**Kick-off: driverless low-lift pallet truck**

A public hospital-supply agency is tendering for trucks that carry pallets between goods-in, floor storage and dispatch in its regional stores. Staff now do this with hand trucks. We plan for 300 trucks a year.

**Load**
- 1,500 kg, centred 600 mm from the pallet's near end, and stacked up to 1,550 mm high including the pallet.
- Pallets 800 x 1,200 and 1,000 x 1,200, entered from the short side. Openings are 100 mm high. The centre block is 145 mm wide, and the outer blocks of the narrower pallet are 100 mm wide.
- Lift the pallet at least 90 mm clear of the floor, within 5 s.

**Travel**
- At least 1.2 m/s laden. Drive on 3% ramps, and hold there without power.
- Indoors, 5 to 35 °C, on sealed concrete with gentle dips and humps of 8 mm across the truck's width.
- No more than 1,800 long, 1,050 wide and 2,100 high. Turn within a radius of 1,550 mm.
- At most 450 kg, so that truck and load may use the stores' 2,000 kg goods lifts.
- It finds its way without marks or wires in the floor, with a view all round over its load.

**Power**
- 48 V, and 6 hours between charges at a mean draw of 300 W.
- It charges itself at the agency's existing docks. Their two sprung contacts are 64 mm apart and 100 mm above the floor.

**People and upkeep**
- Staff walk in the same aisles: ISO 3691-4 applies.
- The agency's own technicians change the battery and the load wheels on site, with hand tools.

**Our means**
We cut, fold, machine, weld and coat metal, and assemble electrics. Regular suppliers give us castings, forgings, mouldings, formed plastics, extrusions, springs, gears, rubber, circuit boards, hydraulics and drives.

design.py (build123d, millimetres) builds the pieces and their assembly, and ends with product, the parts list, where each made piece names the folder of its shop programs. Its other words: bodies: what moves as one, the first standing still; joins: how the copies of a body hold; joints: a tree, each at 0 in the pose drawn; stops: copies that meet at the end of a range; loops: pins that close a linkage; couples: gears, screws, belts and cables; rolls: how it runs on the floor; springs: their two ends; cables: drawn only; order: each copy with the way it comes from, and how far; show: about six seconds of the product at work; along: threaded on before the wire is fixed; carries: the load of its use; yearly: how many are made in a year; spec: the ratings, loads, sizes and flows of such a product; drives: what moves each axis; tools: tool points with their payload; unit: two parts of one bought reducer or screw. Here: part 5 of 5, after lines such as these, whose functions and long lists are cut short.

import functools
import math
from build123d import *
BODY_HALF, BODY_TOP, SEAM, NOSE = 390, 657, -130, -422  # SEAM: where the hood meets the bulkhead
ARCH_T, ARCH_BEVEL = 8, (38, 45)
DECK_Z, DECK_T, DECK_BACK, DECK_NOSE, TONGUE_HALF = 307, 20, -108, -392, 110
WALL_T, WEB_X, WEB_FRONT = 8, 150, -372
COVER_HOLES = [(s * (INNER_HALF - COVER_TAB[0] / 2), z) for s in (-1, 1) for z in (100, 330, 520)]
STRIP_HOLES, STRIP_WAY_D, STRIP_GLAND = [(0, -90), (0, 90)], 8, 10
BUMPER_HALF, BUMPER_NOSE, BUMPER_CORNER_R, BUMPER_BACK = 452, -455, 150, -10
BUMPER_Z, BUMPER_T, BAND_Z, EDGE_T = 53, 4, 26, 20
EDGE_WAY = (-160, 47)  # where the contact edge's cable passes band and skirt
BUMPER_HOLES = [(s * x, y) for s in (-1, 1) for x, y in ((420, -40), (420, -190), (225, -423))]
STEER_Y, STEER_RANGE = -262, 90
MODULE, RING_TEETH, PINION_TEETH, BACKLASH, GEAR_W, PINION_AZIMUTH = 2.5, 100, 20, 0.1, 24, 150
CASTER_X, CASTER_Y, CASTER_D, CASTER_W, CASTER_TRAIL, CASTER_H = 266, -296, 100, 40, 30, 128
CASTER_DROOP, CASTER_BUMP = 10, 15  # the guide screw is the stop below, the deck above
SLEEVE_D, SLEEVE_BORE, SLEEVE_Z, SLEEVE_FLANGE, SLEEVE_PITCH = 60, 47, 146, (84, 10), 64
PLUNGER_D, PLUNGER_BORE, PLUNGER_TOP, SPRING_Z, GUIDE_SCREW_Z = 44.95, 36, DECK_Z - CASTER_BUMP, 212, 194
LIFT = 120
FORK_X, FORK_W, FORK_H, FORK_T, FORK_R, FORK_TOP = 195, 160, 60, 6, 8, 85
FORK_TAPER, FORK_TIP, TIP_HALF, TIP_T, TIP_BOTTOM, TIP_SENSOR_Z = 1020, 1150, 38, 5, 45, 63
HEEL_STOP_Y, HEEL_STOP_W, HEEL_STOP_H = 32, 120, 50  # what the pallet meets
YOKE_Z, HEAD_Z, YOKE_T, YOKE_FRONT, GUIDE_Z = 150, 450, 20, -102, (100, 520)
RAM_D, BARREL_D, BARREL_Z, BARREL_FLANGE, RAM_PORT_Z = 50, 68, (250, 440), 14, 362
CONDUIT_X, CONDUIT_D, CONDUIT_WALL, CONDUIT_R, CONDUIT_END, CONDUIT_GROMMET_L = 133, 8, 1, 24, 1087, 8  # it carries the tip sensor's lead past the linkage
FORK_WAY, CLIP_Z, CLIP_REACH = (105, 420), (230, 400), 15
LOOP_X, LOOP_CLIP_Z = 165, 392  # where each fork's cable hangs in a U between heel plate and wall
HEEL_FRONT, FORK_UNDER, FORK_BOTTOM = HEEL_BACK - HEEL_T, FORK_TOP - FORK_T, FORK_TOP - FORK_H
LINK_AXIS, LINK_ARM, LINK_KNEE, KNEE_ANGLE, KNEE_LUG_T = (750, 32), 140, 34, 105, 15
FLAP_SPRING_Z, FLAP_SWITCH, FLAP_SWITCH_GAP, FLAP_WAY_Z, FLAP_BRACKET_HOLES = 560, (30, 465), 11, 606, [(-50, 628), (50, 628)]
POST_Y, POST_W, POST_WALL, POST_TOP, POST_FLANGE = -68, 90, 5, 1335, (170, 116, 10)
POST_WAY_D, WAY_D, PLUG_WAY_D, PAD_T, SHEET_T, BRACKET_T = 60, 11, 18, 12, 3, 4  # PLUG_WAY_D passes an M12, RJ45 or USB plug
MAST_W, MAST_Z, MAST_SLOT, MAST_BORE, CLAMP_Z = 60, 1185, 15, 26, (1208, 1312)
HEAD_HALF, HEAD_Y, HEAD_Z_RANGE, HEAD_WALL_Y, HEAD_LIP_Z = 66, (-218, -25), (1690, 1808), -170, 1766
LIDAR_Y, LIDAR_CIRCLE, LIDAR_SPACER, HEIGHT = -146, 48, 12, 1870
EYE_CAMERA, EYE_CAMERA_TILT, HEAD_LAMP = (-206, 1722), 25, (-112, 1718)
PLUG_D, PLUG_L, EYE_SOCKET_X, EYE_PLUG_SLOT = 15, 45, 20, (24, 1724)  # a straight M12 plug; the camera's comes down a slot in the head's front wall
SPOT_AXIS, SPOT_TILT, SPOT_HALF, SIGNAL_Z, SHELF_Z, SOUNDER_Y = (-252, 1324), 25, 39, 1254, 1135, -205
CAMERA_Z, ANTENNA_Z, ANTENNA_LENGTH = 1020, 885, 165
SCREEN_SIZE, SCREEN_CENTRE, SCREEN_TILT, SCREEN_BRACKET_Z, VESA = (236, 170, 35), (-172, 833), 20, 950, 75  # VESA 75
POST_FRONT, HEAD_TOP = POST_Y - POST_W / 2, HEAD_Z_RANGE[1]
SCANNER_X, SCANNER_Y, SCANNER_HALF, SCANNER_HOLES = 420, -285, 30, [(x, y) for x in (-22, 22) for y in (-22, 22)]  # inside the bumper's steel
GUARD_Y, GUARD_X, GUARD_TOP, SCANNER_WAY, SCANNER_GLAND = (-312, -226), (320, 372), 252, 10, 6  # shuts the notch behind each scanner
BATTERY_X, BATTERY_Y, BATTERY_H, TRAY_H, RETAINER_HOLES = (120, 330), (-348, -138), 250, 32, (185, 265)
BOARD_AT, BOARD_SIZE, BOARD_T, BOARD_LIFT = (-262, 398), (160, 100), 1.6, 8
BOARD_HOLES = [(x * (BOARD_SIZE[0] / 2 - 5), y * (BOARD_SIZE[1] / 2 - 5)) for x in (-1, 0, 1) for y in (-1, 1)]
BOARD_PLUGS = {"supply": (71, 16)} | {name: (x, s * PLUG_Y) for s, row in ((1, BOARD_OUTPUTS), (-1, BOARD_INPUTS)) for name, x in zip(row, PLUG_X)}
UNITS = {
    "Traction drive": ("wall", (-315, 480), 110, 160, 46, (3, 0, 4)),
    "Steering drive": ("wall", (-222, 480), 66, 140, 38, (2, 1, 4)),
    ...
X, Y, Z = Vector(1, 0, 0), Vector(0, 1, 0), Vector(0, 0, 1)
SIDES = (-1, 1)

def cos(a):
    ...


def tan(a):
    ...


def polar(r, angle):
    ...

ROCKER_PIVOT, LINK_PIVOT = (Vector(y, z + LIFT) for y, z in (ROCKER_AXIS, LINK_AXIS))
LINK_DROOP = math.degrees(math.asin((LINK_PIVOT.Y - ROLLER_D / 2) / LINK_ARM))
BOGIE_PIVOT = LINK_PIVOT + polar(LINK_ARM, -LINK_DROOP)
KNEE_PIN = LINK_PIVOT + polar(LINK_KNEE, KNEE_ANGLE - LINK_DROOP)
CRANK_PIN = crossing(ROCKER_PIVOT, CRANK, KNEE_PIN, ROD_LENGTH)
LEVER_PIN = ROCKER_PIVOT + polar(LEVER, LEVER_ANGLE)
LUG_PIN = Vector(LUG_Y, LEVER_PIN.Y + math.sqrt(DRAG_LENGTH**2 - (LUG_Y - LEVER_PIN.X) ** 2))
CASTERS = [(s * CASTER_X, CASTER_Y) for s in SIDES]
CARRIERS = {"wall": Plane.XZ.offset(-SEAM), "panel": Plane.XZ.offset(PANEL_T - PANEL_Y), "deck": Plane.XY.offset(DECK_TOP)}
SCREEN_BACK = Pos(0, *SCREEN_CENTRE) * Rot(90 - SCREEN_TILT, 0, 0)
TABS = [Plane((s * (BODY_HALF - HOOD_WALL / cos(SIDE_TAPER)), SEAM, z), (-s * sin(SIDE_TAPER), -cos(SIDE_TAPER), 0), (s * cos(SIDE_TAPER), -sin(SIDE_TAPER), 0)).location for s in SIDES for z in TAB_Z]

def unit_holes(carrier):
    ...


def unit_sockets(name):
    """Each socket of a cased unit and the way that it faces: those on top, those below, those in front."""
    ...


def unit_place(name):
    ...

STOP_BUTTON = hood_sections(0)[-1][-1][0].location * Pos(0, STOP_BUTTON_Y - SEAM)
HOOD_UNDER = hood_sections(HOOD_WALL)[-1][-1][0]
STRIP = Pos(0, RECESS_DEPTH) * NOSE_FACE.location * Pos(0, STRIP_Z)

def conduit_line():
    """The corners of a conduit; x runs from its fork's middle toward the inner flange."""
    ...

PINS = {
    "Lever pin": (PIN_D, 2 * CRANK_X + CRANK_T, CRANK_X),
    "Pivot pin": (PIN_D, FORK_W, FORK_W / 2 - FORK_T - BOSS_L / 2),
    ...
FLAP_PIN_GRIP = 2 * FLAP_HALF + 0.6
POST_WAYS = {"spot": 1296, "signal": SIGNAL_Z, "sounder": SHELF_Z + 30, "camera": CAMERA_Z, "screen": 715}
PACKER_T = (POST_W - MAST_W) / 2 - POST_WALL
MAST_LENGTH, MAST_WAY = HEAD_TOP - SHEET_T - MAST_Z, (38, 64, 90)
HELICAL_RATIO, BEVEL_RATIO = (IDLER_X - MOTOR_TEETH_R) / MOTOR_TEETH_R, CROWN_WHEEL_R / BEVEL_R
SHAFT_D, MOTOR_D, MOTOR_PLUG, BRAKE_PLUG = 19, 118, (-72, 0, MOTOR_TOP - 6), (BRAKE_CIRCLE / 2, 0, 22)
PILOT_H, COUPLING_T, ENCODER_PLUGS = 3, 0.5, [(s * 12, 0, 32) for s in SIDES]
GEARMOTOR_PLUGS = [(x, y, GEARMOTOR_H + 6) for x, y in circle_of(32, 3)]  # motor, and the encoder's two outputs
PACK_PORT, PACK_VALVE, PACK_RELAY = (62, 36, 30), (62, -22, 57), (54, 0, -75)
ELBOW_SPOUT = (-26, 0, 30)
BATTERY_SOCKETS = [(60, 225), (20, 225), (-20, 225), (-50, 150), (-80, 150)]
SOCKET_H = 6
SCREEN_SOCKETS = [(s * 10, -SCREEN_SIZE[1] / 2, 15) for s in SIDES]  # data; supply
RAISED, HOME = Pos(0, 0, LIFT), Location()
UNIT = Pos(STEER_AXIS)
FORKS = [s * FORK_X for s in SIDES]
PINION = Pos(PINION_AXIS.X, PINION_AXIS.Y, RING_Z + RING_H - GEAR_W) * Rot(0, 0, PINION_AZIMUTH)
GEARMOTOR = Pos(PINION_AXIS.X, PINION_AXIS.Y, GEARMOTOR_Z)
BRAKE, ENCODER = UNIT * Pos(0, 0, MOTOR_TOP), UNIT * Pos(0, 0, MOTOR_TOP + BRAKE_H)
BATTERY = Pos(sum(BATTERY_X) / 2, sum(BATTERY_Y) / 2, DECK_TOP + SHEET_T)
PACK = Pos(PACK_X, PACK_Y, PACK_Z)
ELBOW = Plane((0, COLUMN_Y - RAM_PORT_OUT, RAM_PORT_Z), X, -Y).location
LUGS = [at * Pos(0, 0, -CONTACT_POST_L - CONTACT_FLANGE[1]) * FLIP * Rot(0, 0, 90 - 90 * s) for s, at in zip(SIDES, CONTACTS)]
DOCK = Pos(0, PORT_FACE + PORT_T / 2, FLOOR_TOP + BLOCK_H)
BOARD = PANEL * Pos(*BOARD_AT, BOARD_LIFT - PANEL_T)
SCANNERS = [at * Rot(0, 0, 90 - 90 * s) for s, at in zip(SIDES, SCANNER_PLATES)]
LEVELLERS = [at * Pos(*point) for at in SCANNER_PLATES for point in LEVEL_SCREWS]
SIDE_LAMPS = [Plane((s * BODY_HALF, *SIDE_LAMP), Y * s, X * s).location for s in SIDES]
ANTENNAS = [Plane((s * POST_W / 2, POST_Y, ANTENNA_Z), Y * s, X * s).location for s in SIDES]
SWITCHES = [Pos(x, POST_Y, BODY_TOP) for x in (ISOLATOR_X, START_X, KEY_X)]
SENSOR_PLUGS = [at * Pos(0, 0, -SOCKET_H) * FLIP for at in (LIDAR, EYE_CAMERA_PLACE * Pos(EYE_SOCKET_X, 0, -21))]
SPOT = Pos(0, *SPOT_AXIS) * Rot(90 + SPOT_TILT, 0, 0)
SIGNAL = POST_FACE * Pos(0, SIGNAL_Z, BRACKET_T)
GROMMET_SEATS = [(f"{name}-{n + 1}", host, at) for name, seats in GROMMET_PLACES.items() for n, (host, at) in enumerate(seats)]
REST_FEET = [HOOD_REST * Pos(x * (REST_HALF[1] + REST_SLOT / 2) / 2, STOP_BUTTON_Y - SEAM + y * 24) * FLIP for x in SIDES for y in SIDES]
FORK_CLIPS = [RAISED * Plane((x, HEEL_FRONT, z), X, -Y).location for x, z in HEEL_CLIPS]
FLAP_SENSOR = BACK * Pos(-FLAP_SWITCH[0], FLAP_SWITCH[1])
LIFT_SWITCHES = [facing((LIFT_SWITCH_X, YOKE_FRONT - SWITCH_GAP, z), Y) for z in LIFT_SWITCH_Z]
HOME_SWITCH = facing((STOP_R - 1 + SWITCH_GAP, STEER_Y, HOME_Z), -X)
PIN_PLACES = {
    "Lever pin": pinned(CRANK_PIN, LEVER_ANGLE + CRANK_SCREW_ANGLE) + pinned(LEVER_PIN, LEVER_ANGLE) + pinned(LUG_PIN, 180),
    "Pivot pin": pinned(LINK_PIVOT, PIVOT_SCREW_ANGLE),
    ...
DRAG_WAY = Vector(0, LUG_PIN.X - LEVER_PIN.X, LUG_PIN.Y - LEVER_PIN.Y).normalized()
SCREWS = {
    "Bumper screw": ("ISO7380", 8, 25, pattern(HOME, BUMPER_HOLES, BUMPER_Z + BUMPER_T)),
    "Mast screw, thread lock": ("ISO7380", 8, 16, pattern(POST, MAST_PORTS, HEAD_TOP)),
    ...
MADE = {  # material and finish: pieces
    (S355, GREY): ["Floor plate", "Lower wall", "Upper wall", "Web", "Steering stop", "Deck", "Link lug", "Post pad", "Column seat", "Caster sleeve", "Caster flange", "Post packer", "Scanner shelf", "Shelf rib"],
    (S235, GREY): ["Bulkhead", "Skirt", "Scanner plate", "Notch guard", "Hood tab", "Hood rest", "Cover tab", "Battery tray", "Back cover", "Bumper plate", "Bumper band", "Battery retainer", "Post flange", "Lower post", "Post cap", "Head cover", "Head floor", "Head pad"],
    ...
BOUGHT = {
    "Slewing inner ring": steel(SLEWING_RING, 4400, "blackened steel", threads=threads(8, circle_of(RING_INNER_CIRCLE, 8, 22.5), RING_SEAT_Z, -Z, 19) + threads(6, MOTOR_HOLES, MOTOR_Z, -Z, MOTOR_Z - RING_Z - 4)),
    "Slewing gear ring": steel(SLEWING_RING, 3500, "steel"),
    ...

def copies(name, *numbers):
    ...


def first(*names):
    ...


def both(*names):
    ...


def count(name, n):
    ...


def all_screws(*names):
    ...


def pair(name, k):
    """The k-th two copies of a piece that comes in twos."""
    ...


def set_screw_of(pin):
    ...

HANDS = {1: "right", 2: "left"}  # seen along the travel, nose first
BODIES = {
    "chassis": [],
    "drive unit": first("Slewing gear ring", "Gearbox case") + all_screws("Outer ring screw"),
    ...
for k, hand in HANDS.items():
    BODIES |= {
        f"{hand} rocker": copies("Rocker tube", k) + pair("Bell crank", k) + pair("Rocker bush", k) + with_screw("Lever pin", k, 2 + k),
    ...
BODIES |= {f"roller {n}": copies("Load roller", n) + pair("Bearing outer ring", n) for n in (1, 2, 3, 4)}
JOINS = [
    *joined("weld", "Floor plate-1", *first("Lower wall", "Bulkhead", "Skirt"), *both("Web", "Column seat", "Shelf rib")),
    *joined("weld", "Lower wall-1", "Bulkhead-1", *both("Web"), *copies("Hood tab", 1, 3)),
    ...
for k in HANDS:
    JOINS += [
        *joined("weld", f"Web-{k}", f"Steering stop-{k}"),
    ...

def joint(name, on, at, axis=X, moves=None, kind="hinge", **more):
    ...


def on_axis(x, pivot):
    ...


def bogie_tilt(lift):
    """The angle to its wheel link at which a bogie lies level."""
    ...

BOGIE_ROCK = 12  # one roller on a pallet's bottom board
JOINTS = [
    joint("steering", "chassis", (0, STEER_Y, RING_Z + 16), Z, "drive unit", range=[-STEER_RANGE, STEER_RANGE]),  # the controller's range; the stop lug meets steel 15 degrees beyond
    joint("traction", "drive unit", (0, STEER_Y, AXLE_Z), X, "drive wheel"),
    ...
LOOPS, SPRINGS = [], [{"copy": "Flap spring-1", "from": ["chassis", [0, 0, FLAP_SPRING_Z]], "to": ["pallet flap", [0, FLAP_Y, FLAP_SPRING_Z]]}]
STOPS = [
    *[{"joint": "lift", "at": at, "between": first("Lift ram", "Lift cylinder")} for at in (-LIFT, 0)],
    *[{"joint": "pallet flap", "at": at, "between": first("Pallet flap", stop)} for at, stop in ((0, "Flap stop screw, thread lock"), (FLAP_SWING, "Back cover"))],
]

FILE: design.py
for (k, hand), x, (cx, cy) in zip(HANDS.items(), FORKS, CASTERS):
    JOINTS += [
        joint(f"{hand} rocker", "fork frame", on_axis(x, ROCKER_PIVOT)),
        joint(f"{hand} drag link", f"{hand} rocker", on_axis(x, LEVER_PIN)),
        joint(f"{hand} push rod", f"{hand} rocker", on_axis(x, CRANK_PIN)),
        joint(f"{hand} wheel link", "fork frame", on_axis(x, LINK_PIVOT)),
        joint(f"{hand} bogie", f"{hand} wheel link", on_axis(x, BOGIE_PIVOT), range=[round(bogie_tilt(-LIFT)) - BOGIE_ROCK, BOGIE_ROCK], holds_by="load"),  # a free balance beam: the floor sets it, and bounds its range
        joint(f"{hand} caster plunger", "chassis", (cx, cy, SLEEVE_Z + 10), Z, kind="slide", range=[-CASTER_DROOP, CASTER_BUMP]),
        joint(f"{hand} caster swivel", f"{hand} caster plunger", (cx, cy, CASTER_H - 14), Z),
        joint(f"{hand} caster wheel", f"{hand} caster swivel", (cx, cy + CASTER_TRAIL, CASTER_D / 2)),
    ]
    LOOPS += [
        {"between": [f"{hand} drag link", "chassis"], "at": on_axis(x, LUG_PIN), "axis": list(X)},
        {"between": [f"{hand} push rod", f"{hand} wheel link"], "at": on_axis(x, KNEE_PIN), "axis": list(X)},
    ]
    STOPS += [{"joint": f"{hand} caster plunger", "at": at, "between": [f"Caster plunger-{k}", stop]} for at, stop in ((-CASTER_DROOP, f"Caster guide screw, thread lock-{k}"), (CASTER_BUMP, "Deck-1"))]
    SPRINGS += [{"copy": f"Caster spring-{k}", "from": [f"{hand} caster plunger", [cx, cy, SPRING_Z]], "to": ["chassis", [cx, cy, DECK_Z]]}]


# ---- Order of assembly
def put(names, way=None, travel=0):
    return {"put": [names] if isinstance(names, str) else names} | ({"from": [round(v, 4) for v in way], "travel": travel} if way else {})


def group(name, *steps):
    return {"group": name, "steps": list(steps)}


def axis_of(place):
    return Plane(place).z_dir


def driven(name, *numbers):
    """Steps that drive these screws home, those that point one way together."""
    _, _, length, places = SCREWS[name]
    ways = {}
    for k in numbers or range(1, len(places) + 1):
        ways.setdefault(tuple(round(v, 4) + 0.0 for v in axis_of(places[k - 1])), []).append(f"{name}-{k}")
    return [put(names, way, length + 2) for way, names in ways.items()]


def pinning(name, k=1):
    """A pin goes in up to its head, and its set screw follows."""
    return [put(f"{name}-{k}", axis_of(PIN_PLACES[name][k - 1]), PINS[name][1] + 10), *driven("Pin set screw, thread lock", set_screw_of(f"{name}-{k}"))]


def from_both_ends(name, k, travel):
    return [put(copy, X * s, travel) for copy, s in zip(pair(name, k), SIDES)]


def grommets_in(*hosts):
    return [put(grommet, axis_of(at), 12) for grommet, host, at in GROMMET_SEATS if host in hosts]


def units_on(carrier):
    names = [name for name, row in UNITS.items() if row[0] == carrier]
    start = sum(len(unit_holes(c)) for c in list(CARRIERS)[: list(CARRIERS).index(carrier)])
    return [put(first(*names), CARRIERS[carrier].z_dir, 70), *driven("Unit screw", *range(start + 1, start + len(unit_holes(carrier)) + 1))]


def running_gear(k):
    """One fork's linkage, pinned together on the bench from the rollers to the drag link."""
    hand, axles = HANDS[k], (2 * k - 1, 2 * k)
    rollers = [
        group(f"roller {n}", put(f"Load roller-{n}"), put([f"Bearing outer ring-{2 * n - 1}", f"Bearing inner ring-{2 * n - 1}"], -X, 20), put(f"Roller spacer-{n}", X, 60), put([f"Bearing outer ring-{2 * n}", f"Bearing inner ring-{2 * n}"], X, 20))
        for n in axles
    ]
    return [
        *rollers,
        group(
            f"{hand} bogie", put(f"Bogie plate-{2 * k - 1}"), put(pair("Roller axle", k), X, 15), put([f"Roller shim-{2 * n - 1}" for n in axles], X, 90),
            *[put(f"@roller {n}", X, 90) for n in axles], put([f"Roller shim-{2 * n}" for n in axles], X, 20), put(f"Bogie plate-{2 * k}", X, 15),
            *driven("Axle set screw, thread lock", *range(4 * k - 3, 4 * k + 1)),
        ),
        group(f"{hand} rod", put(f"Push rod-{k}"), put(f"Rod tube-{k}", Y, 30), put(f"Link eye-{k}", -Y, 30), *from_both_ends("Rod gusset", k, 40), *from_both_ends("Eye bush", k, 25), *from_both_ends("Knee bush", k, 30)),
        group(f"{hand} rocker", put(f"Rocker tube-{k}"), *from_both_ends("Bell crank", k, 70), *from_both_ends("Rocker bush", k, 30)),
        group(f"{hand} upper eye", put(f"Link eye-{4 + k}"), put(f"Drag link left-hand stud-{k}", -DRAG_WAY, 10), *from_both_ends("Eye bush", 4 + k, 25), put(f"Drag link left-hand lock nut-{k}", -DRAG_WAY, 40)),
        group(
            f"{hand} drag link", put(f"Link eye-{2 + k}"), put(f"Drag link stud-{k}", DRAG_WAY, 10), *from_both_ends("Eye bush", 2 + k, 25),
            put(f"Drag link lock nut-{k}", DRAG_WAY, 40), put(f"Drag link turnbuckle-{k}", DRAG_WAY, 32), put(f"@{hand} upper eye", DRAG_WAY, 32),
        ),
        group(
            f"{hand} running gear", put(f"Link hub-{k}"), put(pair("Knee lug", k), on_axis(0, polar(1, KNEE_ANGLE - LINK_DROOP)), 40), put(f"Link bar-{k}", -Z, 40),
            *from_both_ends("Wheel arm", k, 30), *from_both_ends("Eye bush", 6 + k, 25), *from_both_ends("Arm bush", k, 15),
            put(f"@{hand} rod", Z, 60), *pinning("Knee pin", k), put(f"@{hand} bogie", -Z, 100), *pinning("Bogie pin", k),
            put(f"@{hand} rocker", Z, 60), *pinning("Lever pin", k), put(f"@{hand} drag link", Z, 60), *pinning("Lever pin", 2 + k),
        ),
        group(f"{hand} fork", put(f"Fork-{k}"), put(f"Tip band-{k}", Y, 140), put(f"Heel stop-{k}", Z, 20), put(f"Fork conduit-{k}", -Z, 80), put(pair("Pivot boss", k), -Z, 50)),
    ]


def caster(k):
    """A sprung caster is built on the bench, and goes up through the floor."""
    name = f"{HANDS[k]} caster"
    return [
        group(
            name, put(f"Caster sleeve-{k}"), put(f"Caster flange-{k}", Z, 15), put(f"Caster bush-{2 * k - 1}", -Z, 25), put(f"Caster bush-{2 * k}", Z, 50),
            put(f"Caster plunger-{k}", -Z, 150), *driven("Caster guide screw, thread lock", k), put(f"Caster spring-{k}", Z, 100),
        ),
        put(f"@{name}", -Z, 280),
        *driven("Caster flange screw", *range(4 * k - 3, 4 * k + 1)),
        put([f"Caster stem-{k}", f"Caster swivel-{k}", f"Caster wheel-{k}"], -Z, 130),
    ]


ORDER = [
    # Chassis weldment
    group("deck", put("Deck-1"), put(count("Link lug", 4), -Z, 60), put("Battery tray-1", Z, 40)),
    group("bulkhead", put("Bulkhead-1"), put(both("Post pad"), -Z, 620), put(count("Cover tab", len(COVER_HOLES)), Y, 20)),
    put("Floor plate-1"),
    put(both("Column seat"), Z, 20),
    put("Lower wall-1", Z, 50),
    put(both("Web"), Z, 280),
    put(both("Steering stop"), Z, 80),
    put("@deck", Z, 180),  # this base frame is machined while the deck is still open from above
    put("Upper wall-1", Z, 60),
    put("@bulkhead", Z, 620),
    put("Skirt-1", -Y, 320),
    put(both("Shelf rib"), Z, 130),
    put(both("Scanner shelf"), Z, 40),
    put(both("Notch guard"), Z, 32),
    put(count("Hood tab", 4), -Y, 20),
    put("Hood rest-1", -Y, 20),
    # Charging port
    group(
        "charging port", put("Charging block-1"), put(both("Charging contact"), -Y, 20), put(both("Contact post"), Y, 20), *driven("Contact screw"),
        *[put(both(name), Y, 20) for name in ("Cable lug", "Contact spring washer", "Contact nut")], put("Docking sensor-1", Z, 20), *driven("Dock screw"),
    ),
    {"put": ["@charging port"], "path": [[0, 0, 126], [0, -60, 0]]},
    *driven("Port screw"),
    # Casters
    *caster(1),
    *caster(2),
    # Drive unit
    group(
        "drive unit", put(first("Gearbox case", "Gearbox bevel shaft", "Gearbox output shaft")),
        put(first("Drive wheel rim", "Drive tyre"), -X, 170), *driven("Wheel bolt, thread lock"), put(first("Slewing gear ring", "Slewing inner ring"), Z, 20), *driven("Outer ring screw"),
    ),
    put("@drive unit", -Z, 300),
    *driven("Inner ring screw"),
    {"put": ["Steering home switch-1"], "path": [[40, 0, 0], [0, -200, 0]]},
    put("Sensor nut-5", X, 30),
    # Lift
    put(first("Lift cylinder", "Lift ram"), Y, 140),
    *driven("Cylinder screw"),
    put("Hose elbow-1", -Y, 30),
    put(copies("Cable clip", len(FORK_CLIPS) + 1, len(FORK_CLIPS) + 2), Y, 15),
    {"put": first("Isolator", "Start button", "Key switch"), "path": [[0, 0, -32], [0, 110, 0]]},
    put(count("Panel nut", 3), Z, 30),
    *running_gear(1),
    *running_gear(2),
    *[group(f"{hand} guide", put(f"Guide tube-{k}"), *[put(bush, Z * s, 35) for bush, s in zip(pair("Guide bush", k), SIDES)]) for k, hand in HANDS.items()],
    group(
        "fork frame", put("Heel plate-1"), put(first("Lower yoke", "Upper yoke"), -Y, 30), put(both("Frame rib", "Yoke gusset") + count("Cheek", 4), -Y, 100), *[put(f"@{hand} fork", Y, 30) for hand in HANDS.values()],
        *[put(f"@{hand} guide", Z, 380) for hand in HANDS.values()], *driven("Guide set screw, thread lock"), put(count("Cable clip", len(FORK_CLIPS)), -Y, 15),
        *[step for k, hand in HANDS.items() for step in (put(f"@{hand} running gear", -Z, 160), *pinning("Rocker axle", k), *pinning("Pivot pin", k))],
        put(both("Conduit grommet"), Y, 12), put(both("Tip sensor"), Y, 60), {"put": both("Sensor nut"), "path": [[0, -50, 0], [0, 0, -60]]},
    ),
    put("@fork frame", Y, 300),
    put(both("Guide column"), Z, 630),
    put(both("Column washer"), -Z, 20),
    *driven("Column screw, thread lock"),  # tightened once the frame has run up and down, and has set the columns in their slots
    put(both("Lifting eye"), Z, 25),
    put("Ram collar-1", Z, 25),
    *driven("Ram screw, thread lock"),
    *[put(f"Lever pin-{4 + k}", X * s, 240) for k, s in zip(HANDS, SIDES)],
    *driven("Pin set screw, thread lock", 5, 6),
    put("Power pack-1", Z, 330),
    {"put": all_screws("Pack screw"), "path": [[0, 22, 0], [-6, 0, 0], [0, 110, 0]]},
    put(both("Lift switch"), -Y, 60),
    put(pair("Sensor nut", 2), -Y, 40),
    *grommets_in("Upper wall-1"),
    # Electrics and motors
    *units_on("wall"),
    group(
        "traction motor", put(first("Traction motor", "Traction rotor")), put("Input pinion key-1", X, 20), put("Gearbox input pinion-1", -Z, 30), put("Input pinion washer-1", -Z, 10), *driven("Input pinion screw, thread lock"),
        put("Traction brake-1", Z, 70), *driven("Brake screw"), put("Traction encoder-1", Z, 30), *driven("Encoder screw"),
    ),
    {"put": ["@traction motor"], "path": [[0, 0, 88], [0, -240, 0]]},  # its pinion slides into mesh as the wheel is turned
    *driven("Motor screw"),
    group("steering motor", put(first("Steering gearmotor", "Steering output shaft")), put("Pinion key-1", Plane(PINION).x_dir, 20), put("Steering pinion-1", -Z, 50), *driven("Pinion set screw, thread lock")),
    {"put": ["@steering motor"], "path": [[0, 0, 68], [-20, 0, 0], [0, -280, 0]]},
    {"put": pair("Gearmotor screw", 1), "path": [[0, 0, 20], [-6, 10, 0], [0, 0, 320]]},
    *driven("Gearmotor screw", 3, 4),
    group("panel", put("Electrical panel-1"), put(count("Board stand-off", len(BOARD_HOLES)), Y, 20)),
    put("Panel stay-1", -Y, 20),
    put("@panel", -Y, 200),
    *driven("Panel screw, thread lock"),
    put("IO board-1", -Y, 40),
    *driven("Board screw"),
    *units_on("panel"),
    *units_on("deck"),
    {"put": ["Battery-1"], "path": [[0, 0, 32], [0, -300, 0]]},
    put("Battery retainer-1", Z, 70),
    *driven("Retainer screw, thread lock"),
    # Back cover with the pallet flap
    group(
        "back cover", put("Back cover-1"), put("Spring spigot-1", -Y, 15), *grommets_in("Back cover-1"),
        put("Flap bracket-1", Y, 20), *driven("Flap screw, thread lock"), put("Flap switch-1", Y, 20), *driven("Flap switch screw"),
        put("Flap spring-1", Y, 20), put("Pallet flap-1", Y, 30), put("Flap pin-1", X, FLAP_PIN_GRIP + 10), put(both("Flap clip"), Z, 30), *driven("Flap stop screw, thread lock"),
    ),
    {"put": ["@back cover"], "path": [[0, 60, 0], [0, 0, 200]]},
    put(count("Cover washer", len(COVER_HOLES)), Y, 10),
    *driven("Cover screw"),
    # Post and head
    group(
        "head", put("Head cover-1"), *grommets_in("Head cover-1"), put(count("Lidar spacer", 3), Z, 20), put("Navigation lidar-1", Z, 20), *driven("Lidar screw"),
        put("Obstacle camera-1", -Y, 70), *driven("Camera screw, thread lock"), *from_both_ends("Head lamp", 1, 20), *[put(f"Sensor plug-{k + 1}", axis_of(at), 20) for k, at in enumerate(SENSOR_PLUGS)],
    ),
    group("screen", put("Screen bracket-1"), put(first("Screen", "Screen glass"), -Y, 30), *driven("Screen screw, thread lock")),
    group("head floor", put("Head floor-1"), put("Head pad-1", -Y, 20)),
    group("mast", put("Upper post-1"), put(copies("Slot nut", 2, 4), -Z, 150), put(copies("Slot nut", 1, 3), -Z, 50)),
    group("post cap", put("Post cap-1"), put("Post packer-1", -Z, 20)),
    group(
        "post", put("Lower post-1"), put("Post flange-1", -Z, 20), put("@post cap", Z, 145), *driven("Mast rest screw, thread lock"), put("@mast", Z, 160), *driven("Lower clamp screw"),
        put("Lamp bracket-1", -Y, 30), *driven("Clamp screw"), put("Sounder shelf-1", -Y, 30), put("@screen", -Y, 30), *driven("Bracket screw, thread lock"), *grommets_in("Lower post-1"),
        put(first("Signal lamp", "Floor camera", "Sounder"), -Y, 120), *driven("Post device screw"), *driven("Sounder screw"), put(first("Spot lamp", "Spot lens"), -Y, 80), *driven("Spot screw, thread lock"),
        *from_both_ends("Antenna", 1, 15), put("@head floor", Z, 130), *driven("Head floor screw, thread lock"), *grommets_in("Upper post-1"),
        put("@head", Z, 150), *driven("Mast screw, thread lock"),  # the head's leads are plugged in before its cover is let down
    ),
    put("@post", Z, 30),
    *driven("Post screw"),
    # Bumper, scanners and hood
    *driven("Levelling screw, thread lock"),
    group("bumper", put("Bumper plate-1"), put("Bumper band-1", -Z, 30), put("Contact edge-1", -Z, 40)),
    put(count("Bumper spacer", len(BUMPER_HOLES)), Z, 20),
    put("@bumper", -Y, 480),
    *driven("Bumper screw"),
    *grommets_in("Bulkhead-1", *both("Notch guard")),
    *from_both_ends("Side lamp", 1, 20),
    *driven("Side lamp screw"),
    put(count("Levelling nut", len(LEVELLERS)), Z, 25),
    *[group(f"{hand} scanner", put(f"Safety scanner-{k}"), put(f"Scanner plate-{k}", -Z, 10), *driven("Scanner screw, thread lock", *range(4 * k - 3, 4 * k + 1))) for k, hand in HANDS.items()],
    *[put(f"@{hand} scanner", Z, 60) for hand in HANDS.values()],
    put(count("Levelling lock nut", len(LEVELLERS)), Z, 15),  # tightened once the scan plane is level
    put(count("Hood rest foot", len(REST_FEET)), HOOD_UNDER.z_dir, 10),
    group("hood", put("Hood-1"), put("Stop button-1", axis_of(STOP_BUTTON), 50), put("Panel nut-4", -axis_of(STOP_BUTTON), 45), put("Light strip-1", axis_of(STRIP), 20), *driven("Light strip screw")),
    {"put": ["@hood"], "path": [[0, 0, 25], [0, -330, 0]]},  # the scanners and their cables stay in place
    *[put(f"Hood collar-{k + 1}", axis_of(at), 10) for k, at in enumerate(TABS)],
    *driven("Hood screw"),
]

# ---- Cables: each is given by its ends and the corners between them
# The ties that bundle them and hold them to walls and panel, and their plugs (but for the two in the head), are not drawn
BEND = 3.5  # radius in diameters
CHARGING_Y = DECK_NOSE - 7  # midway between deck and hood
RED, SCREENED, MOTOR_LEAD, SAFETY, DATA = "#b02018 plastic", "#77797c plastic", "#e2701c plastic", "#d9b512 plastic", "#2c7a4b plastic"


def along(body, d, corners):
    """The points and directions of a run that is tied to one body, with an arc at each corner."""
    points = [Vector(p) for p in corners]
    ways = [(b - a).normalized() for a, b in zip(points, points[1:])]
    through, r = [(points[0], ways[0])], BEND * d
    for p, u, v in zip(points[1:], ways, ways[1:]):
        half = u.get_angle(v) / 2
        middle = [(p + (v - u).normalized() * r * (1 / cos(half) - 1), (u + v).normalized())] if half > 20 else []
        through += [(p - u * r * tan(half), u), *middle, (p + v * r * tan(half), v)]
    return [[body, [round(c, 2) for c in p], [round(c, 4) for c in way]] for p, way in [*through, (points[-1], ways[-1])]]


def cable(d, *corners, finish="black rubber"):
    return {"d": d, "finish": finish, "through": along("chassis", d, corners)}


def at(place, *point):
    return (place * Pos(*point)).position


def socket(name, k):
    point, way = unit_sockets(name)[k]
    return at(unit_place(name), point + way * 5)


def plug(name):
    return at(BOARD, *BOARD_PLUGS[name], BOARD_T + 8)


def battery(k):
    return at(BATTERY, (BATTERY_X[0] - BATTERY_X[1]) / 2 - 6, *BATTERY_SOCKETS[k])


def switch(k, x=0):
    return at(SWITCHES[k], x, -20, -ARCH_T - 23)


def into_post(x, y, z, *lead):
    """A lead runs back at this height into the post, where it drops in its own lane."""
    return [*lead, (x, POST_Y + y, z)]


def past_groove(x):
    """A charging lead rises behind the hood's waist, and swings out to pass the deck's edge."""
    return [(x, y, z) for y, z in ((-394, 100), (-394, 140), (-387, 165), (-387, 220), (CHARGING_Y, 255))]


def from_tip(s):
    """From a tip sensor through its conduit, up the heel plate, and down through the last clip."""
    x, y, top = s * CONDUIT_X, HEEL_FRONT - CLIP_REACH, HEAD_Z - 20
    conduit = [(s * (FORK_X - inward), ahead, TIP_SENSOR_Z) for inward, ahead in [(0, FORK_TIP - 50), *conduit_line()[-2:0:-1]]]
    return [at(RAISED, p) for p in (*conduit, (x, y, TIP_SENSOR_Z), (x, y, top), (s * LOOP_X, y, top), (s * LOOP_X, y, CLIP_Z[1] - 6))]


def fork_loop(s):
    """The foot of a U of 37 radius, which sinks 60 as the forks go down."""
    near, far = SEAM + WALL_T + CLIP_REACH, HEEL_FRONT - CLIP_REACH
    return ["chassis", [s * LOOP_X, (near + far) / 2, LOOP_CLIP_Z - 6 - (far - near) / 2], [0, -1, 0]]


def tip_cable(s, *corners):
    """From the U up through the clip on the wall, and through the wall."""
    x, y, z = s * FORK_WAY[0], SEAM + WALL_T + CLIP_REACH, FORK_WAY[1]
    fixed = [(s * LOOP_X, y, LOOP_CLIP_Z - 6), (s * LOOP_X, y, z), (x, y, z), *corners]
    return {"d": 4, "finish": "black rubber", "through": [*along("fork frame", 4, from_tip(s)), fork_loop(s), *along("chassis", 4, fixed)]}


CAMERA_WAY, LIDAR_WAY, MARKER_WAY = (HEAD_TOP - SHEET_T - down for down in MAST_WAY)
MARKER_X, (MARKER_Y, MARKER_Z), SLOT_Y = HEAD_HALF - 14, HEAD_LAMP, POST_Y - (MAST_W + PACKER_T) / 2
PLUG_END = PLUG_L + 1 - SOCKET_H
FROM_LIDAR = into_post(0, 1, LIDAR_WAY, at(SENSOR_PLUGS[0], 0, 0, PLUG_END), (0, LIDAR_Y, LIDAR_WAY))
FROM_CAMERA = into_post(0, 8, CAMERA_WAY, *[at(SENSOR_PLUGS[1], 0, 0, PLUG_END + on) for on in (0, 8)], (0, POST_Y - MAST_W / 2 - 8, CAMERA_WAY))
FROM_MARKER = into_post(2.5, -4.5, MARKER_WAY, *[(x, MARKER_Y + 2, MARKER_WAY) for x in (MARKER_X, 2.5)])
FROM_SPOT = [at(SPOT, -2, -28, -32), (-2, SPOT_AXIS[0] + 60, POST_WAYS["spot"]), (-2, SLOT_Y, POST_WAYS["spot"]), (-2, SLOT_Y, MAST_Z + 3), (-14, POST_Y - 18, MAST_Z - 35)]
FROM_SIGNAL = [at(SIGNAL, 2, 0, 2), (2, SLOT_Y, SIGNAL_Z), (2, SLOT_Y, MAST_Z + 3), (14, POST_Y - 18, MAST_Z - 35)]
FROM_SOUNDER = into_post(0, -8, POST_WAYS["sounder"], (0, SOUNDER_Y + 34, POST_WAYS["sounder"]))
FROM_FLOOR_CAMERA = into_post(0, -14, CAMERA_Z, (0, POST_FRONT + SOCKET_H, CAMERA_Z))
SCREEN_PLUGS = [at(SCREEN_BACK, x, y - SOCKET_H, z) for x, y, z in SCREEN_SOCKETS]
SCREEN_DROP = SCREEN_PLUGS[0].Y - (SCREEN_PLUGS[0].Z - POST_WAYS["screen"]) * tan(SCREEN_TILT)
FROM_SCREEN = [into_post(s * 4, -20, POST_WAYS["screen"], p, (p.X, SCREEN_DROP, POST_WAYS["screen"]), (s * 4, POST_FRONT - 20, POST_WAYS["screen"])) for s, p in zip(SIDES, SCREEN_PLUGS)]
FROM_ANTENNA = [into_post(s * 22, 0, ANTENNA_Z, at(place, 0, 0, -10)) for s, place in zip(SIDES, ANTENNAS)]
FROM_FLAP = [at(FLAP_SENSOR, 7, 12, 8), (FLAP_SWITCH[0], 9, FLAP_WAY_Z)]
FROM_PAD = [at(lug, 15, 0, 3) for lug in LUGS]
FROM_SCANNER = [at(scanner, -SCANNER_HALF - SCANNER_GLAND, 0, SCANNER_WAY) for scanner in SCANNERS]
STOP_PLUG = at(STOP_BUTTON, 10, 0, -34)
STOP_LOOP = [STOP_PLUG, (50, STOP_PLUG.Y, STOP_PLUG.Z), (50, -350, 580), (50, -350, 420)]  # slack to take the hood off
STRIP_LOOP = [at(STRIP, 0, 0, -STRIP_GLAND), (0, -376, 402), (-40, -376, 402), (-40, -376, 545), (-80, -376, 545), (-80, -376, 396)]  # and so has this lead
HOSE_END = at(PACK, PACK_PORT)

# Rails
#   48 V, 100 A peak: battery, main fuse, isolator, main contactor, bus block (25 mm2, red; the return is black)
#   48 V, 8 A: from the contactor's line side through the control fuse to the converter, which the key switch enables, and to
#     the precharge relay, which fills the drives' capacitors through 22 ohm for a second before the contactor closes
#   48 V, 30 A: charging contacts to the battery's charge relay (6 mm2), which leaves them dead off the charger
#   24 V, 10 A (7 A used): converter to safety controller, computer and radio switch (these feed their own sensors), and through
#     the fused terminals to IO board, screen, light strip and both drives' logic, so that CAN and the encoders live on with the contactor open
# Loads
#   traction motor, 36 A, 100 A peak: traction drive (fed by 2 x 10 mm2), orange 3 x 6 mm2
#   steering motor, 10 A, 30 A peak: steering drive, orange 4 x 1.5 mm2
#   each encoder: one output to its drive; the other to the safety controller, which picks the scanners' fields by speed
#     and steering angle, and allows 0.3 m/s with the forks leading
#   traction brake, 1 A; contactor and precharge coils, 0.5 A: safe outputs of the safety controller; without current the brake holds
#   pump motor, 26 A: bus block, 2 x 4 mm2, through the pack's relay; relay, 0.4 A: IO board; lowering valve, 0.7 A: IO board, through the safety controller
#   scanners: safety controller (yellow); the drives ramp down, then lose their torque, and the brake falls in; the contactor stays closed
#   stop button, contact edge: safety controller, which also opens the main contactor and shuts the lowering valve, until the start button resets it
#   lift, home, flap, tip and docking sensors: IO board inputs; lamps and sounder: IO board outputs
#   floor camera, screen, inertial sensor: computer; lidar and obstacle camera (both PoE), antennas: radio switch
#   CAN: IO board (terminated), computer, traction drive, steering drive, battery (terminated)
CABLES = [
    cable(12, at(ELBOW, ELBOW_SPOUT), (HOSE_END.X, HOSE_END.Y, RAM_PORT_Z), HOSE_END),
    cable(9, socket("Main contactor", 0), socket("Bus block", 3), finish=RED),  # contactor to bus
    cable(3, *[(s * MARKER_X, MARKER_Y - 3, MARKER_Z) for s in SIDES]),  # marker lamp link
    cable(9, battery(0), (38, -183, 555), (38, -258, 555), (38, -258, 630), (38, -150, 630), socket("Main fuse", 0), finish=RED),  # battery to fuse
    cable(9, socket("Main fuse", 1), (38, -150, 378), (-114, -150, 378), (-114, -150, 630), (-214, -150, 630), (-214, -108, 630), (-214, -96, 626), switch(0, 14), finish=RED),  # fuse to isolator
    cable(9, switch(0, -14), (-242, -228, 626), (-242, -228, 378), (-42, -228, 378), (-42, -156, 378), (-42, -156, 417), (-42, -155, 423), socket("Main contactor", 1), finish=RED),  # isolator to contactor
    cable(9, battery(1), (100, -223, 555), (47, -276, 555), (-5, -276, 555), (-5, -197, 555), (-5, -184, 560), socket("Bus block", 6)),  # battery return
    cable(11, socket("Bus block", 0), (-79, -155, 640), (-252, -155, 640), (-263, -158, 640), (-312, -158, 640), (-312, -158, 582), (-315, -158, 571), socket("Traction drive", 1)),  # traction supply
    cable(9, socket("Bus block", 1), (-42, -155, 636), (-42, -228, 636), (-252, -228, 636), (-252, -228, 380), (-241, -228, 363), (-241, -228, 334), (-241, -188, 294), (-241, -188, 128), at(PACK, Vector(PACK_RELAY) - Y * 10)),  # pump supply
    cable(7, socket("Bus block", 2), (-5, -155, 630), (-70, -155, 630), (-86, -168, 630), (-238, -168, 630), (-238, -168, 583), (-238, -153, 567), socket("Steering drive", 0)),  # steering supply
    cable(12, at(UNIT, MOTOR_PLUG), (-72, -262, 640), (-278, -262, 640), (-278, -158, 640), socket("Traction drive", 2), finish=MOTOR_LEAD),  # traction motor
    cable(5, at(ENCODER, ENCODER_PLUGS[0]), (-12, -262, 559), (-12, -216, 559), (-86, -216, 559), (-105, -216, 540), (-315, -216, 540), socket("Traction drive", 6), finish=SCREENED),  # traction encoder
    cable(5, at(ENCODER, ENCODER_PLUGS[1]), (12, -262, 622), (-20, -262, 622), (-38, -280, 622), (-162, -280, 622), socket("Safety controller", 0), finish=SAFETY),  # traction encoder, safe speed
    cable(5, at(BRAKE, BRAKE_PLUG), (51, -262, 546), (22, -262, 546), (4, -280, 546), (-60, -280, 546), (-60, -280, 614), (-128, -280, 614), socket("Safety controller", 1), finish=SAFETY),  # traction brake
    cable(7, at(GEARMOTOR, GEARMOTOR_PLUGS[0]), (-114, -187, 644), (-206, -187, 644), (-206, -187, 601), (-206, -153, 567), socket("Steering drive", 1), finish=MOTOR_LEAD),  # steering motor
    cable(4, at(GEARMOTOR, GEARMOTOR_PLUGS[1]), (-138, -173, 558), (-138, -204, 558), (-169, -204, 558), (-195, -204, 532), (-222, -204, 532), socket("Steering drive", 6), finish=SCREENED),  # steering encoder
    cable(4, at(GEARMOTOR, GEARMOTOR_PLUGS[2]), (-138, -201, 553), (-128, -201, 563), (-128, -201, 605), (-128, -262, 605), socket("Safety controller", 3), finish=SAFETY),  # steering encoder, safe angle
    cable(6, FROM_PAD[1], *past_groove(78), (78, CHARGING_Y, 340), (78, -394, 380), (78, -394, 480), (78, -324, 480), (105, -324, 480), (110, -323, 480), battery(4), finish=RED),  # charging plus
    cable(6, FROM_PAD[0], *past_groove(-78), (-78, CHARGING_Y, 336), (-50, CHARGING_Y, 336), (-30, -394, 336), (54, -394, 336), (54, -294, 336), (54, -294, 480), (105, -294, 480), (110, -293, 480), battery(3)),  # charging minus
    cable(4, socket("Main contactor", 2), (-42, -198, 452), (66, -198, 452), (66, -147, 452), (66, -147, 474), (73, -147, 483), socket("Control fuse", 1), finish=RED),  # tap to the control fuse
    cable(4, socket("Control fuse", 0), (73, -147, 562), (114, -147, 562), (114, -147, 414), (114, -354, 414), (-60, -354, 414), socket("Converter", 6), finish=RED),  # converter plus
    cable(4, socket("Bus block", 4), (-79, -216, 560), (-79, -216, 414), (-79, -354, 414), (-79, -354, 380), (-75, -354, 372), socket("Converter", 5)),  # converter minus
    cable(4, switch(2), (228, -114, 626), (30, -114, 626), (30, -354, 626), (30, -354, 474), (-90, -354, 474), socket("Converter", 4)),  # key switch
    cable(4, socket("Control fuse", 2), (73, -198, 520), (73, -198, 571), (84, -198, 582), (84, -198, 612), (84, -175, 612), (84, -169, 614), socket("Precharge relay", 2), finish=RED),  # to the precharge relay
    cable(4, socket("Precharge relay", 1), (69, -192, 614), (11, -192, 614), (-9, -192, 594), (-42, -192, 594), (-42, -192, 560), socket("Bus block", 5), finish=RED),  # precharge to bus
    cable(4, socket("Precharge relay", 0), (54, -180, 614), (54, -180, 584), (54, -210, 584), (-120, -210, 584), (-141, -210, 605), (-162, -210, 605), (-162, -262, 605), socket("Safety controller", 2), finish=SAFETY),  # precharge coil
    cable(5, socket("Converter", 0), (-150, -354, 372), (-150, -322, 404), (-150, -322, 438), (-213, -322, 438), socket("Fused terminals", 5)),  # 24 V to the fused terminals
    cable(5, socket("Converter", 1), (-135, -354, 496), (-206, -354, 496), socket("Navigation computer", 3)),  # 24 V to the computer
    cable(5, socket("Converter", 2), (-120, -354, 370), (-114, -354, 380), (-114, -354, 398), (-114, -342, 410), (-114, -342, 463), (-162, -342, 463), socket("Safety controller", 4)),  # 24 V to the safety controller
    cable(4, socket("Converter", 3), (-105, -354, 432), (-105, -306, 432), (-105, -306, 407), (-125, -306, 387), (-125, -306, 364), socket("Radio switch", 4)),  # 24 V to the radio switch
    cable(5, socket("Fused terminals", 4), (-229, -322, 414), (-229, -277, 414), (-191, -277, 414), plug("supply")),  # 24 V to the IO board
    cable(4, socket("Fused terminals", 0), (-293, -322, 377), (-352, -322, 377), (-352, -252, 377), (-352, -252, 600), (-352, -158, 600), socket("Traction drive", 0)),  # 24 V to the traction drive
    cable(4, socket("Fused terminals", 1), (-277, -322, 384), (-360, -322, 384), (-360, -153, 384), (-222, -153, 384), socket("Steering drive", 2)),  # 24 V to the steering drive

    cable(4, *FROM_SCREEN[1], (4, -88, 636), (4, -222, 636), (-48, -222, 636), (-48, -322, 636), (-245, -322, 636), socket("Fused terminals", 3)),  # 24 V to the screen
    cable(4, *STRIP_LOOP, (-261, -376, 396), (-261, -322, 396), socket("Fused terminals", 2)),  # 24 V to the light strip
    cable(6, *FROM_SCREEN[0], (-4, -88, 630), (-4, -234, 630), (-204, -234, 630), (-204, -268, 630), (-206, -275, 630), (-206, -336, 630), (-206, -336, 546), (-206, -308, 546), (-206, -301, 544), socket("Navigation computer", 7), finish=DATA),  # screen
    cable(4, *FROM_FLOOR_CAMERA, (0, -82, 624), (0, -228, 624), (-210, -228, 624), (-210, -324, 624), (-210, -324, 546), (-243, -324, 546), (-243, -305, 546), (-243, -299, 544), socket("Navigation computer", 6), finish=DATA),  # floor camera
    cable(4, *FROM_SOUNDER, (0, -76, 618), (0, -228, 618), (-215, -228, 618), (-215, -294, 618), (-215, -294, 439), plug("sounder")),  # sounder
    cable(5, *FROM_LIDAR, (0, -67, 606), (-102, -67, 606), (-102, -246, 606), (-102, -246, 420), (-102, -306, 420), (-155, -306, 420), socket("Radio switch", 3), finish=DATA),  # lidar
    cable(5, *FROM_CAMERA, (0, -60, 606), (-108, -60, 606), (-108, -336, 606), (-108, -336, 579), (-125, -336, 560), (-125, -336, 426), (-125, -294, 426), (-125, -284, 420), socket("Radio switch", 7), finish=DATA),  # obstacle camera
    cable(3, *FROM_MARKER, (2, -72, 612), (2, -222, 612), (-222, -222, 612), (-222, -300, 612), (-222, -300, 438), (-222, -286, 438), (-222, -282, 439), (-222, -271, 439), (-230, -263, 439), plug("marker")),  # marker lamps
    cable(3, *FROM_SPOT, (-14, -86, 642), (-14, -144, 642), (-300, -144, 642), (-300, -294, 642), (-300, -294, 493), (-279, -294, 472), (-279, -294, 450), (-279, -277, 450), (-279, -266, 439), plug("spot")),  # spot lamp
    cable(3, *FROM_SIGNAL, (14, -86, 636), (14, -330, 636), (-240, -330, 636), (-240, -330, 444), (-240, -290, 444), (-240, -283, 439), (-240, -272, 439), (-245, -265, 439), plug("signal")),  # signal lamp
    cable(3, *FROM_ANTENNA[0], (-22, -68, 642), (-22, -114, 642), (-22, -114, 600), (-22, -314, 600), (-155, -314, 600), (-155, -314, 402), socket("Radio switch", 2)),  # right antenna
    cable(3, *FROM_ANTENNA[1], (22, -68, 630), (22, -330, 630), (-120, -330, 630), (-120, -330, 428), (-125, -330, 421), (-125, -330, 402), socket("Radio switch", 6)),  # left antenna
    cable(4, socket("Main contactor", 3), (-42, -252, 488), (-90, -252, 488), (-90, -277, 488), (-90, -286, 497), (-90, -348, 497), (-132, -348, 497), (-132, -326, 497), (-128, -318, 497), socket("Safety controller", 12), finish=SAFETY),  # contactor coil and mirror contact
    cable(4, socket("Traction drive", 5), (-315, -234, 500), (-315, -234, 600), (-315, -336, 600), (-315, -336, 530), (-162, -336, 530), socket("Safety controller", 8), finish=SAFETY),  # traction quick stop and torque off
    cable(4, socket("Steering drive", 5), (-222, -234, 498), (-187, -234, 498), (-187, -234, 600), (-187, -344, 600), (-187, -344, 520), (-160, -344, 520), (-148, -344, 513), (-128, -344, 513), socket("Safety controller", 13), finish=SAFETY),  # steering quick stop and torque off
    cable(5, *STOP_LOOP, (-84, -350, 420), (-84, -350, 470), (-84, -328, 492), (-84, -328, 547), (-128, -328, 547), socket("Safety controller", 15), finish=SAFETY),  # stop button
    cable(4, switch(1), (-116, -134, 626), (-116, -134, 596), (-88, -134, 596), (-88, -326, 596), (-128, -326, 596), (-128, -326, 530), socket("Safety controller", 14), finish=SAFETY),  # start button
    cable(4, (-BUMPER_HALF, *EDGE_WAY), (-162, -160, 47), (-162, -368, 47), (-162, -368, 245), (-162, -390, 285), (-162, -390, 513), socket("Safety controller", 7), finish=SAFETY),  # contact edge
    cable(5, FROM_SCANNER[0], (-312, -285, 160), (-312, -285, 275), (-336, -354, 275), (-336, -354, 333), (-162, -354, 333), (-162, -354, 497), socket("Safety controller", 6), finish=SAFETY),  # right scanner
    cable(5, FROM_SCANNER[1], (312, -285, 160), (312, -285, 278), (312, -346, 278), (162, -346, 278), (162, -392, 298), (65, -392, 298), (35, -402, 298), (-18, -402, 298), (-18, -402, 408), (-18, -328, 408), (-18, -328, 480), (-128, -328, 480), socket("Safety controller", 11), finish=SAFETY),  # left scanner
    cable(4, socket("Safety controller", 10), (-128, -324, 463), (-90, -324, 463), (-90, -324, 396), (-125, -324, 396), (-125, -299, 396), (-125, -285, 382), socket("Radio switch", 5), finish=DATA),  # safety controller to the switch
    cable(4, socket("Navigation computer", 2), (-243, -312, 496), (-210, -312, 496), (-210, -312, 384), (-183, -312, 384), (-177, -312, 382), (-156, -312, 382), (-156, -286, 382), (-155, -282, 382), socket("Radio switch", 1), finish=DATA),  # computer to the switch
    cable(4, plug("CAN"), (-200, -342, 357), (-281, -342, 357), (-281, -342, 496), socket("Navigation computer", 1), finish=SCREENED),  # CAN from the IO board
    cable(4, socket("Navigation computer", 0), (-318, -308, 496), (-366, -308, 496), (-366, -234, 496), (-315, -234, 496), (-315, -234, 462), (-315, -193, 462), (-315, -187, 460), socket("Traction drive", 4), finish=SCREENED),  # CAN to the traction drive
    cable(4, socket("Traction drive", 3), (-315, -196, 420), (-258, -196, 420), (-249, -196, 428), (-222, -196, 428), socket("Steering drive", 3), finish=SCREENED),  # CAN to the steering drive
    cable(4, socket("Steering drive", 4), (-222, -234, 462), (-90, -234, 462), (-90, -234, 555), (-90, -288, 555), (49, -288, 555), (74, -263, 555), battery(2), finish=SCREENED),  # CAN to the battery
    cable(4, socket("Inertial sensor", 0), (85, -358, 363), (-37, -358, 363), (-59, -336, 363), (-318, -336, 363), (-318, -336, 544), socket("Navigation computer", 4), finish=SCREENED),  # inertial sensor
    cable(4, at(PACK, Vector(PACK_RELAY) + Y * 10), (-246, -168, 128), (-246, -238, 128), (-316, -238, 128), (-316, -238, 280), (-366, -300, 280), (-366, -300, 432), (-324, -300, 432), (-324, -276, 432), (-324, -267, 439), plug("pump")),  # pump relay
    cable(4, at(PACK, PACK_VALVE), (-266, -200, 301), (-266, -234, 335), (-266, -234, 600), (-266, -336, 600), (-266, -336, 547), (-162, -336, 547), socket("Safety controller", 9)),  # lowering valve
    cable(4, socket("Safety controller", 5), (-162, -336, 480), (-309, -336, 480), (-309, -336, 439), plug("valve")),  # lowering command
    cable(3, at(SIDE_LAMPS[0], 0, 0, 2), (-369, -62, 568), (-369, -114, 568), (-369, -114, 606), (-264, -114, 606), (-264, -300, 606), (-294, -300, 606), (-294, -300, 456), (-294, -283, 456), (-294, -266, 439), plug("right lamp")),  # right side lamp
    cable(3, at(SIDE_LAMPS[1], 0, 0, 2), (369, -62, 568), (369, -114, 568), (-192, -114, 568), (-192, -114, 600), (-192, -294, 600), (-192, -294, 481), (-200, -294, 473), (-200, -294, 450), (-200, -277, 450), (-200, -266, 439), plug("left lamp")),  # left side lamp
    tip_cable(-1, (-105, -140, 420), (-90, -155, 420), (-90, -180, 420), (-90, -180, 342), (-90, -288, 342), (-265, -288, 342), (-280, -288, 357), (-324, -288, 357), plug("right tip")),  # right tip sensor
    tip_cable(1, (105, -360, 420), (-174, -360, 420), (-174, -306, 420), (-215, -306, 420), (-215, -306, 357), plug("left tip")),  # left tip sensor
    cable(4, at(LIFT_SWITCHES[0], 0, 0, -50), (95, -198, 460), (-90, -198, 460), (-90, -198, 348), (-90, -273, 348), (-247, -273, 348), (-256, -273, 357), (-279, -273, 357), plug("down")),  # lower lift switch
    cable(4, at(LIFT_SWITCHES[1], 0, 0, -50), (95, -288, 580), (95, -288, 546), (-84, -288, 546), (-84, -288, 408), (-245, -288, 408), (-245, -288, 357), plug("up")),  # upper lift switch
    cable(4, at(HOME_SWITCH, 0, 0, -50), (195, -262, 266), (195, -366, 266), (195, -366, 330), (108, -366, 330), (108, -324, 330), (-31, -324, 330), (-49, -306, 330), (-181, -306, 330), (-208, -306, 357), (-234, -306, 357), (-234, -272, 357), (-230, -264, 357), plug("home")),  # steering home switch
    cable(3, *FROM_FLAP, (30, -240, 606), (-96, -240, 606), (-96, -240, 336), (-96, -282, 336), (-251, -282, 336), (-272, -282, 357), (-294, -282, 357), plug("flap")),  # flap switch
    cable(3, at(DOCK, 20, 7, 9), (20, -384, 147), (-84, -384, 147), (-84, -384, 293), (-84, -400, 309), (-84, -400, 372), (-84, -336, 372), (-306, -336, 372), (-306, -321, 372), (-309, -315, 372), (-309, -295, 372), (-309, -280, 357), plug("dock")),  # docking sensor
]


def lifting(start, end, steps=6):
    """The forks move, and the floor keeps both bogies level as the wheel links swing."""
    heights = [start + (end - start) * (k + 1) / steps for k in range(steps)]
    return [{"move": {"lift": z, **{f"{hand} bogie": round(bogie_tilt(z), 2) for hand in HANDS.values()}}, "seconds": 1.2 / steps, "steady": True} for z in heights]


PAYLOAD, LOAD_CENTRE = 1500, HEEL_STOP_Y + 600  # a 1,200 pallet against the heel stops
product = {
    "name": "Driverless pallet truck (forklift AGV)",
    "yearly": 300,
    "pieces": {name: {"folder": name.lower().replace(" ", "_"), "material": material, "finish": finish} for (material, finish), names in MADE.items() for name in names} | BOUGHT,
    "bodies": BODIES,
    "joins": JOINS,
    "joints": JOINTS,
    "stops": STOPS,
    "loops": LOOPS,
    "springs": SPRINGS,
    "couples": [
        {"follows": "steering pinion", "drive": "steering", "ratio": -RING_TEETH / PINION_TEETH, "between": first("Steering pinion", "Slewing gear ring")},
        {"follows": "bevel shaft", "drive": "traction", "ratio": -BEVEL_RATIO, "between": first("Gearbox bevel shaft", "Gearbox output shaft"), "unit": True},
        {"follows": "traction rotor", "drive": "bevel shaft", "ratio": -HELICAL_RATIO, "between": first("Gearbox input pinion", "Gearbox bevel shaft"), "unit": True},
    ],
    "drives": [
        {"joint": "traction", "by": first("Traction motor", "Traction rotor"), "rated": 115, "peak": 330, "speed": 690, "brake": True, "with": "steering"},  # 4.8 N m x 26 x 0.92; 1.4 m/s
        {"joint": "steering", "by": first("Steering gearmotor", "Steering output shaft"), "rated": 210, "peak": 400, "speed": 90},  # 46 N m x 5 x 0.92
        {"joint": "lift", "by": first("Lift cylinder", "Lift ram"), "rated": 20000, "peak": 22500, "speed": 30, "brake": True},  # 102 bar, and 115 at the relief valve, which refuses an overload; its brake is the pack's check valve
    ],
    "tools": [{"on": "Fork-1", "at": [0, LOAD_CENTRE, FORK_TOP + LIFT], "payload_kg": PAYLOAD}],
    "carries": [{"on": both("Fork"), "newtons": round(PAYLOAD * 9.81)}],
    "rolls": {
        "along": [0, -1, 0],
        "wheels": [["traction", "Drive tyre-1"], *[[f"roller {n}", f"Load roller-{n}"] for n in (1, 2, 3, 4)], *[[f"{hand} caster wheel", f"Caster wheel-{k}"] for k, hand in HANDS.items()]],
    },
    "cables": CABLES,
    "order": ORDER,
    "show": [
        *lifting(0, -LIFT),
        {"move": {"roll": -700}, "seconds": 1.4},
        *lifting(-LIFT, 0),
        {"move": {"roll": 0}, "seconds": 1.4},
        {"move": {"steering": STEER_RANGE}, "seconds": 0.8},
        {"move": {"steering": 0}, "seconds": 0.8},
    ],
    "spec": {"size": [2 * (BUMPER_HALF + EDGE_T), FORK_TIP - BUMPER_NOSE + EDGE_T, HEIGHT], "grams": 390000, "volts": 48, "watts": 300, "run_hours": 6},
}
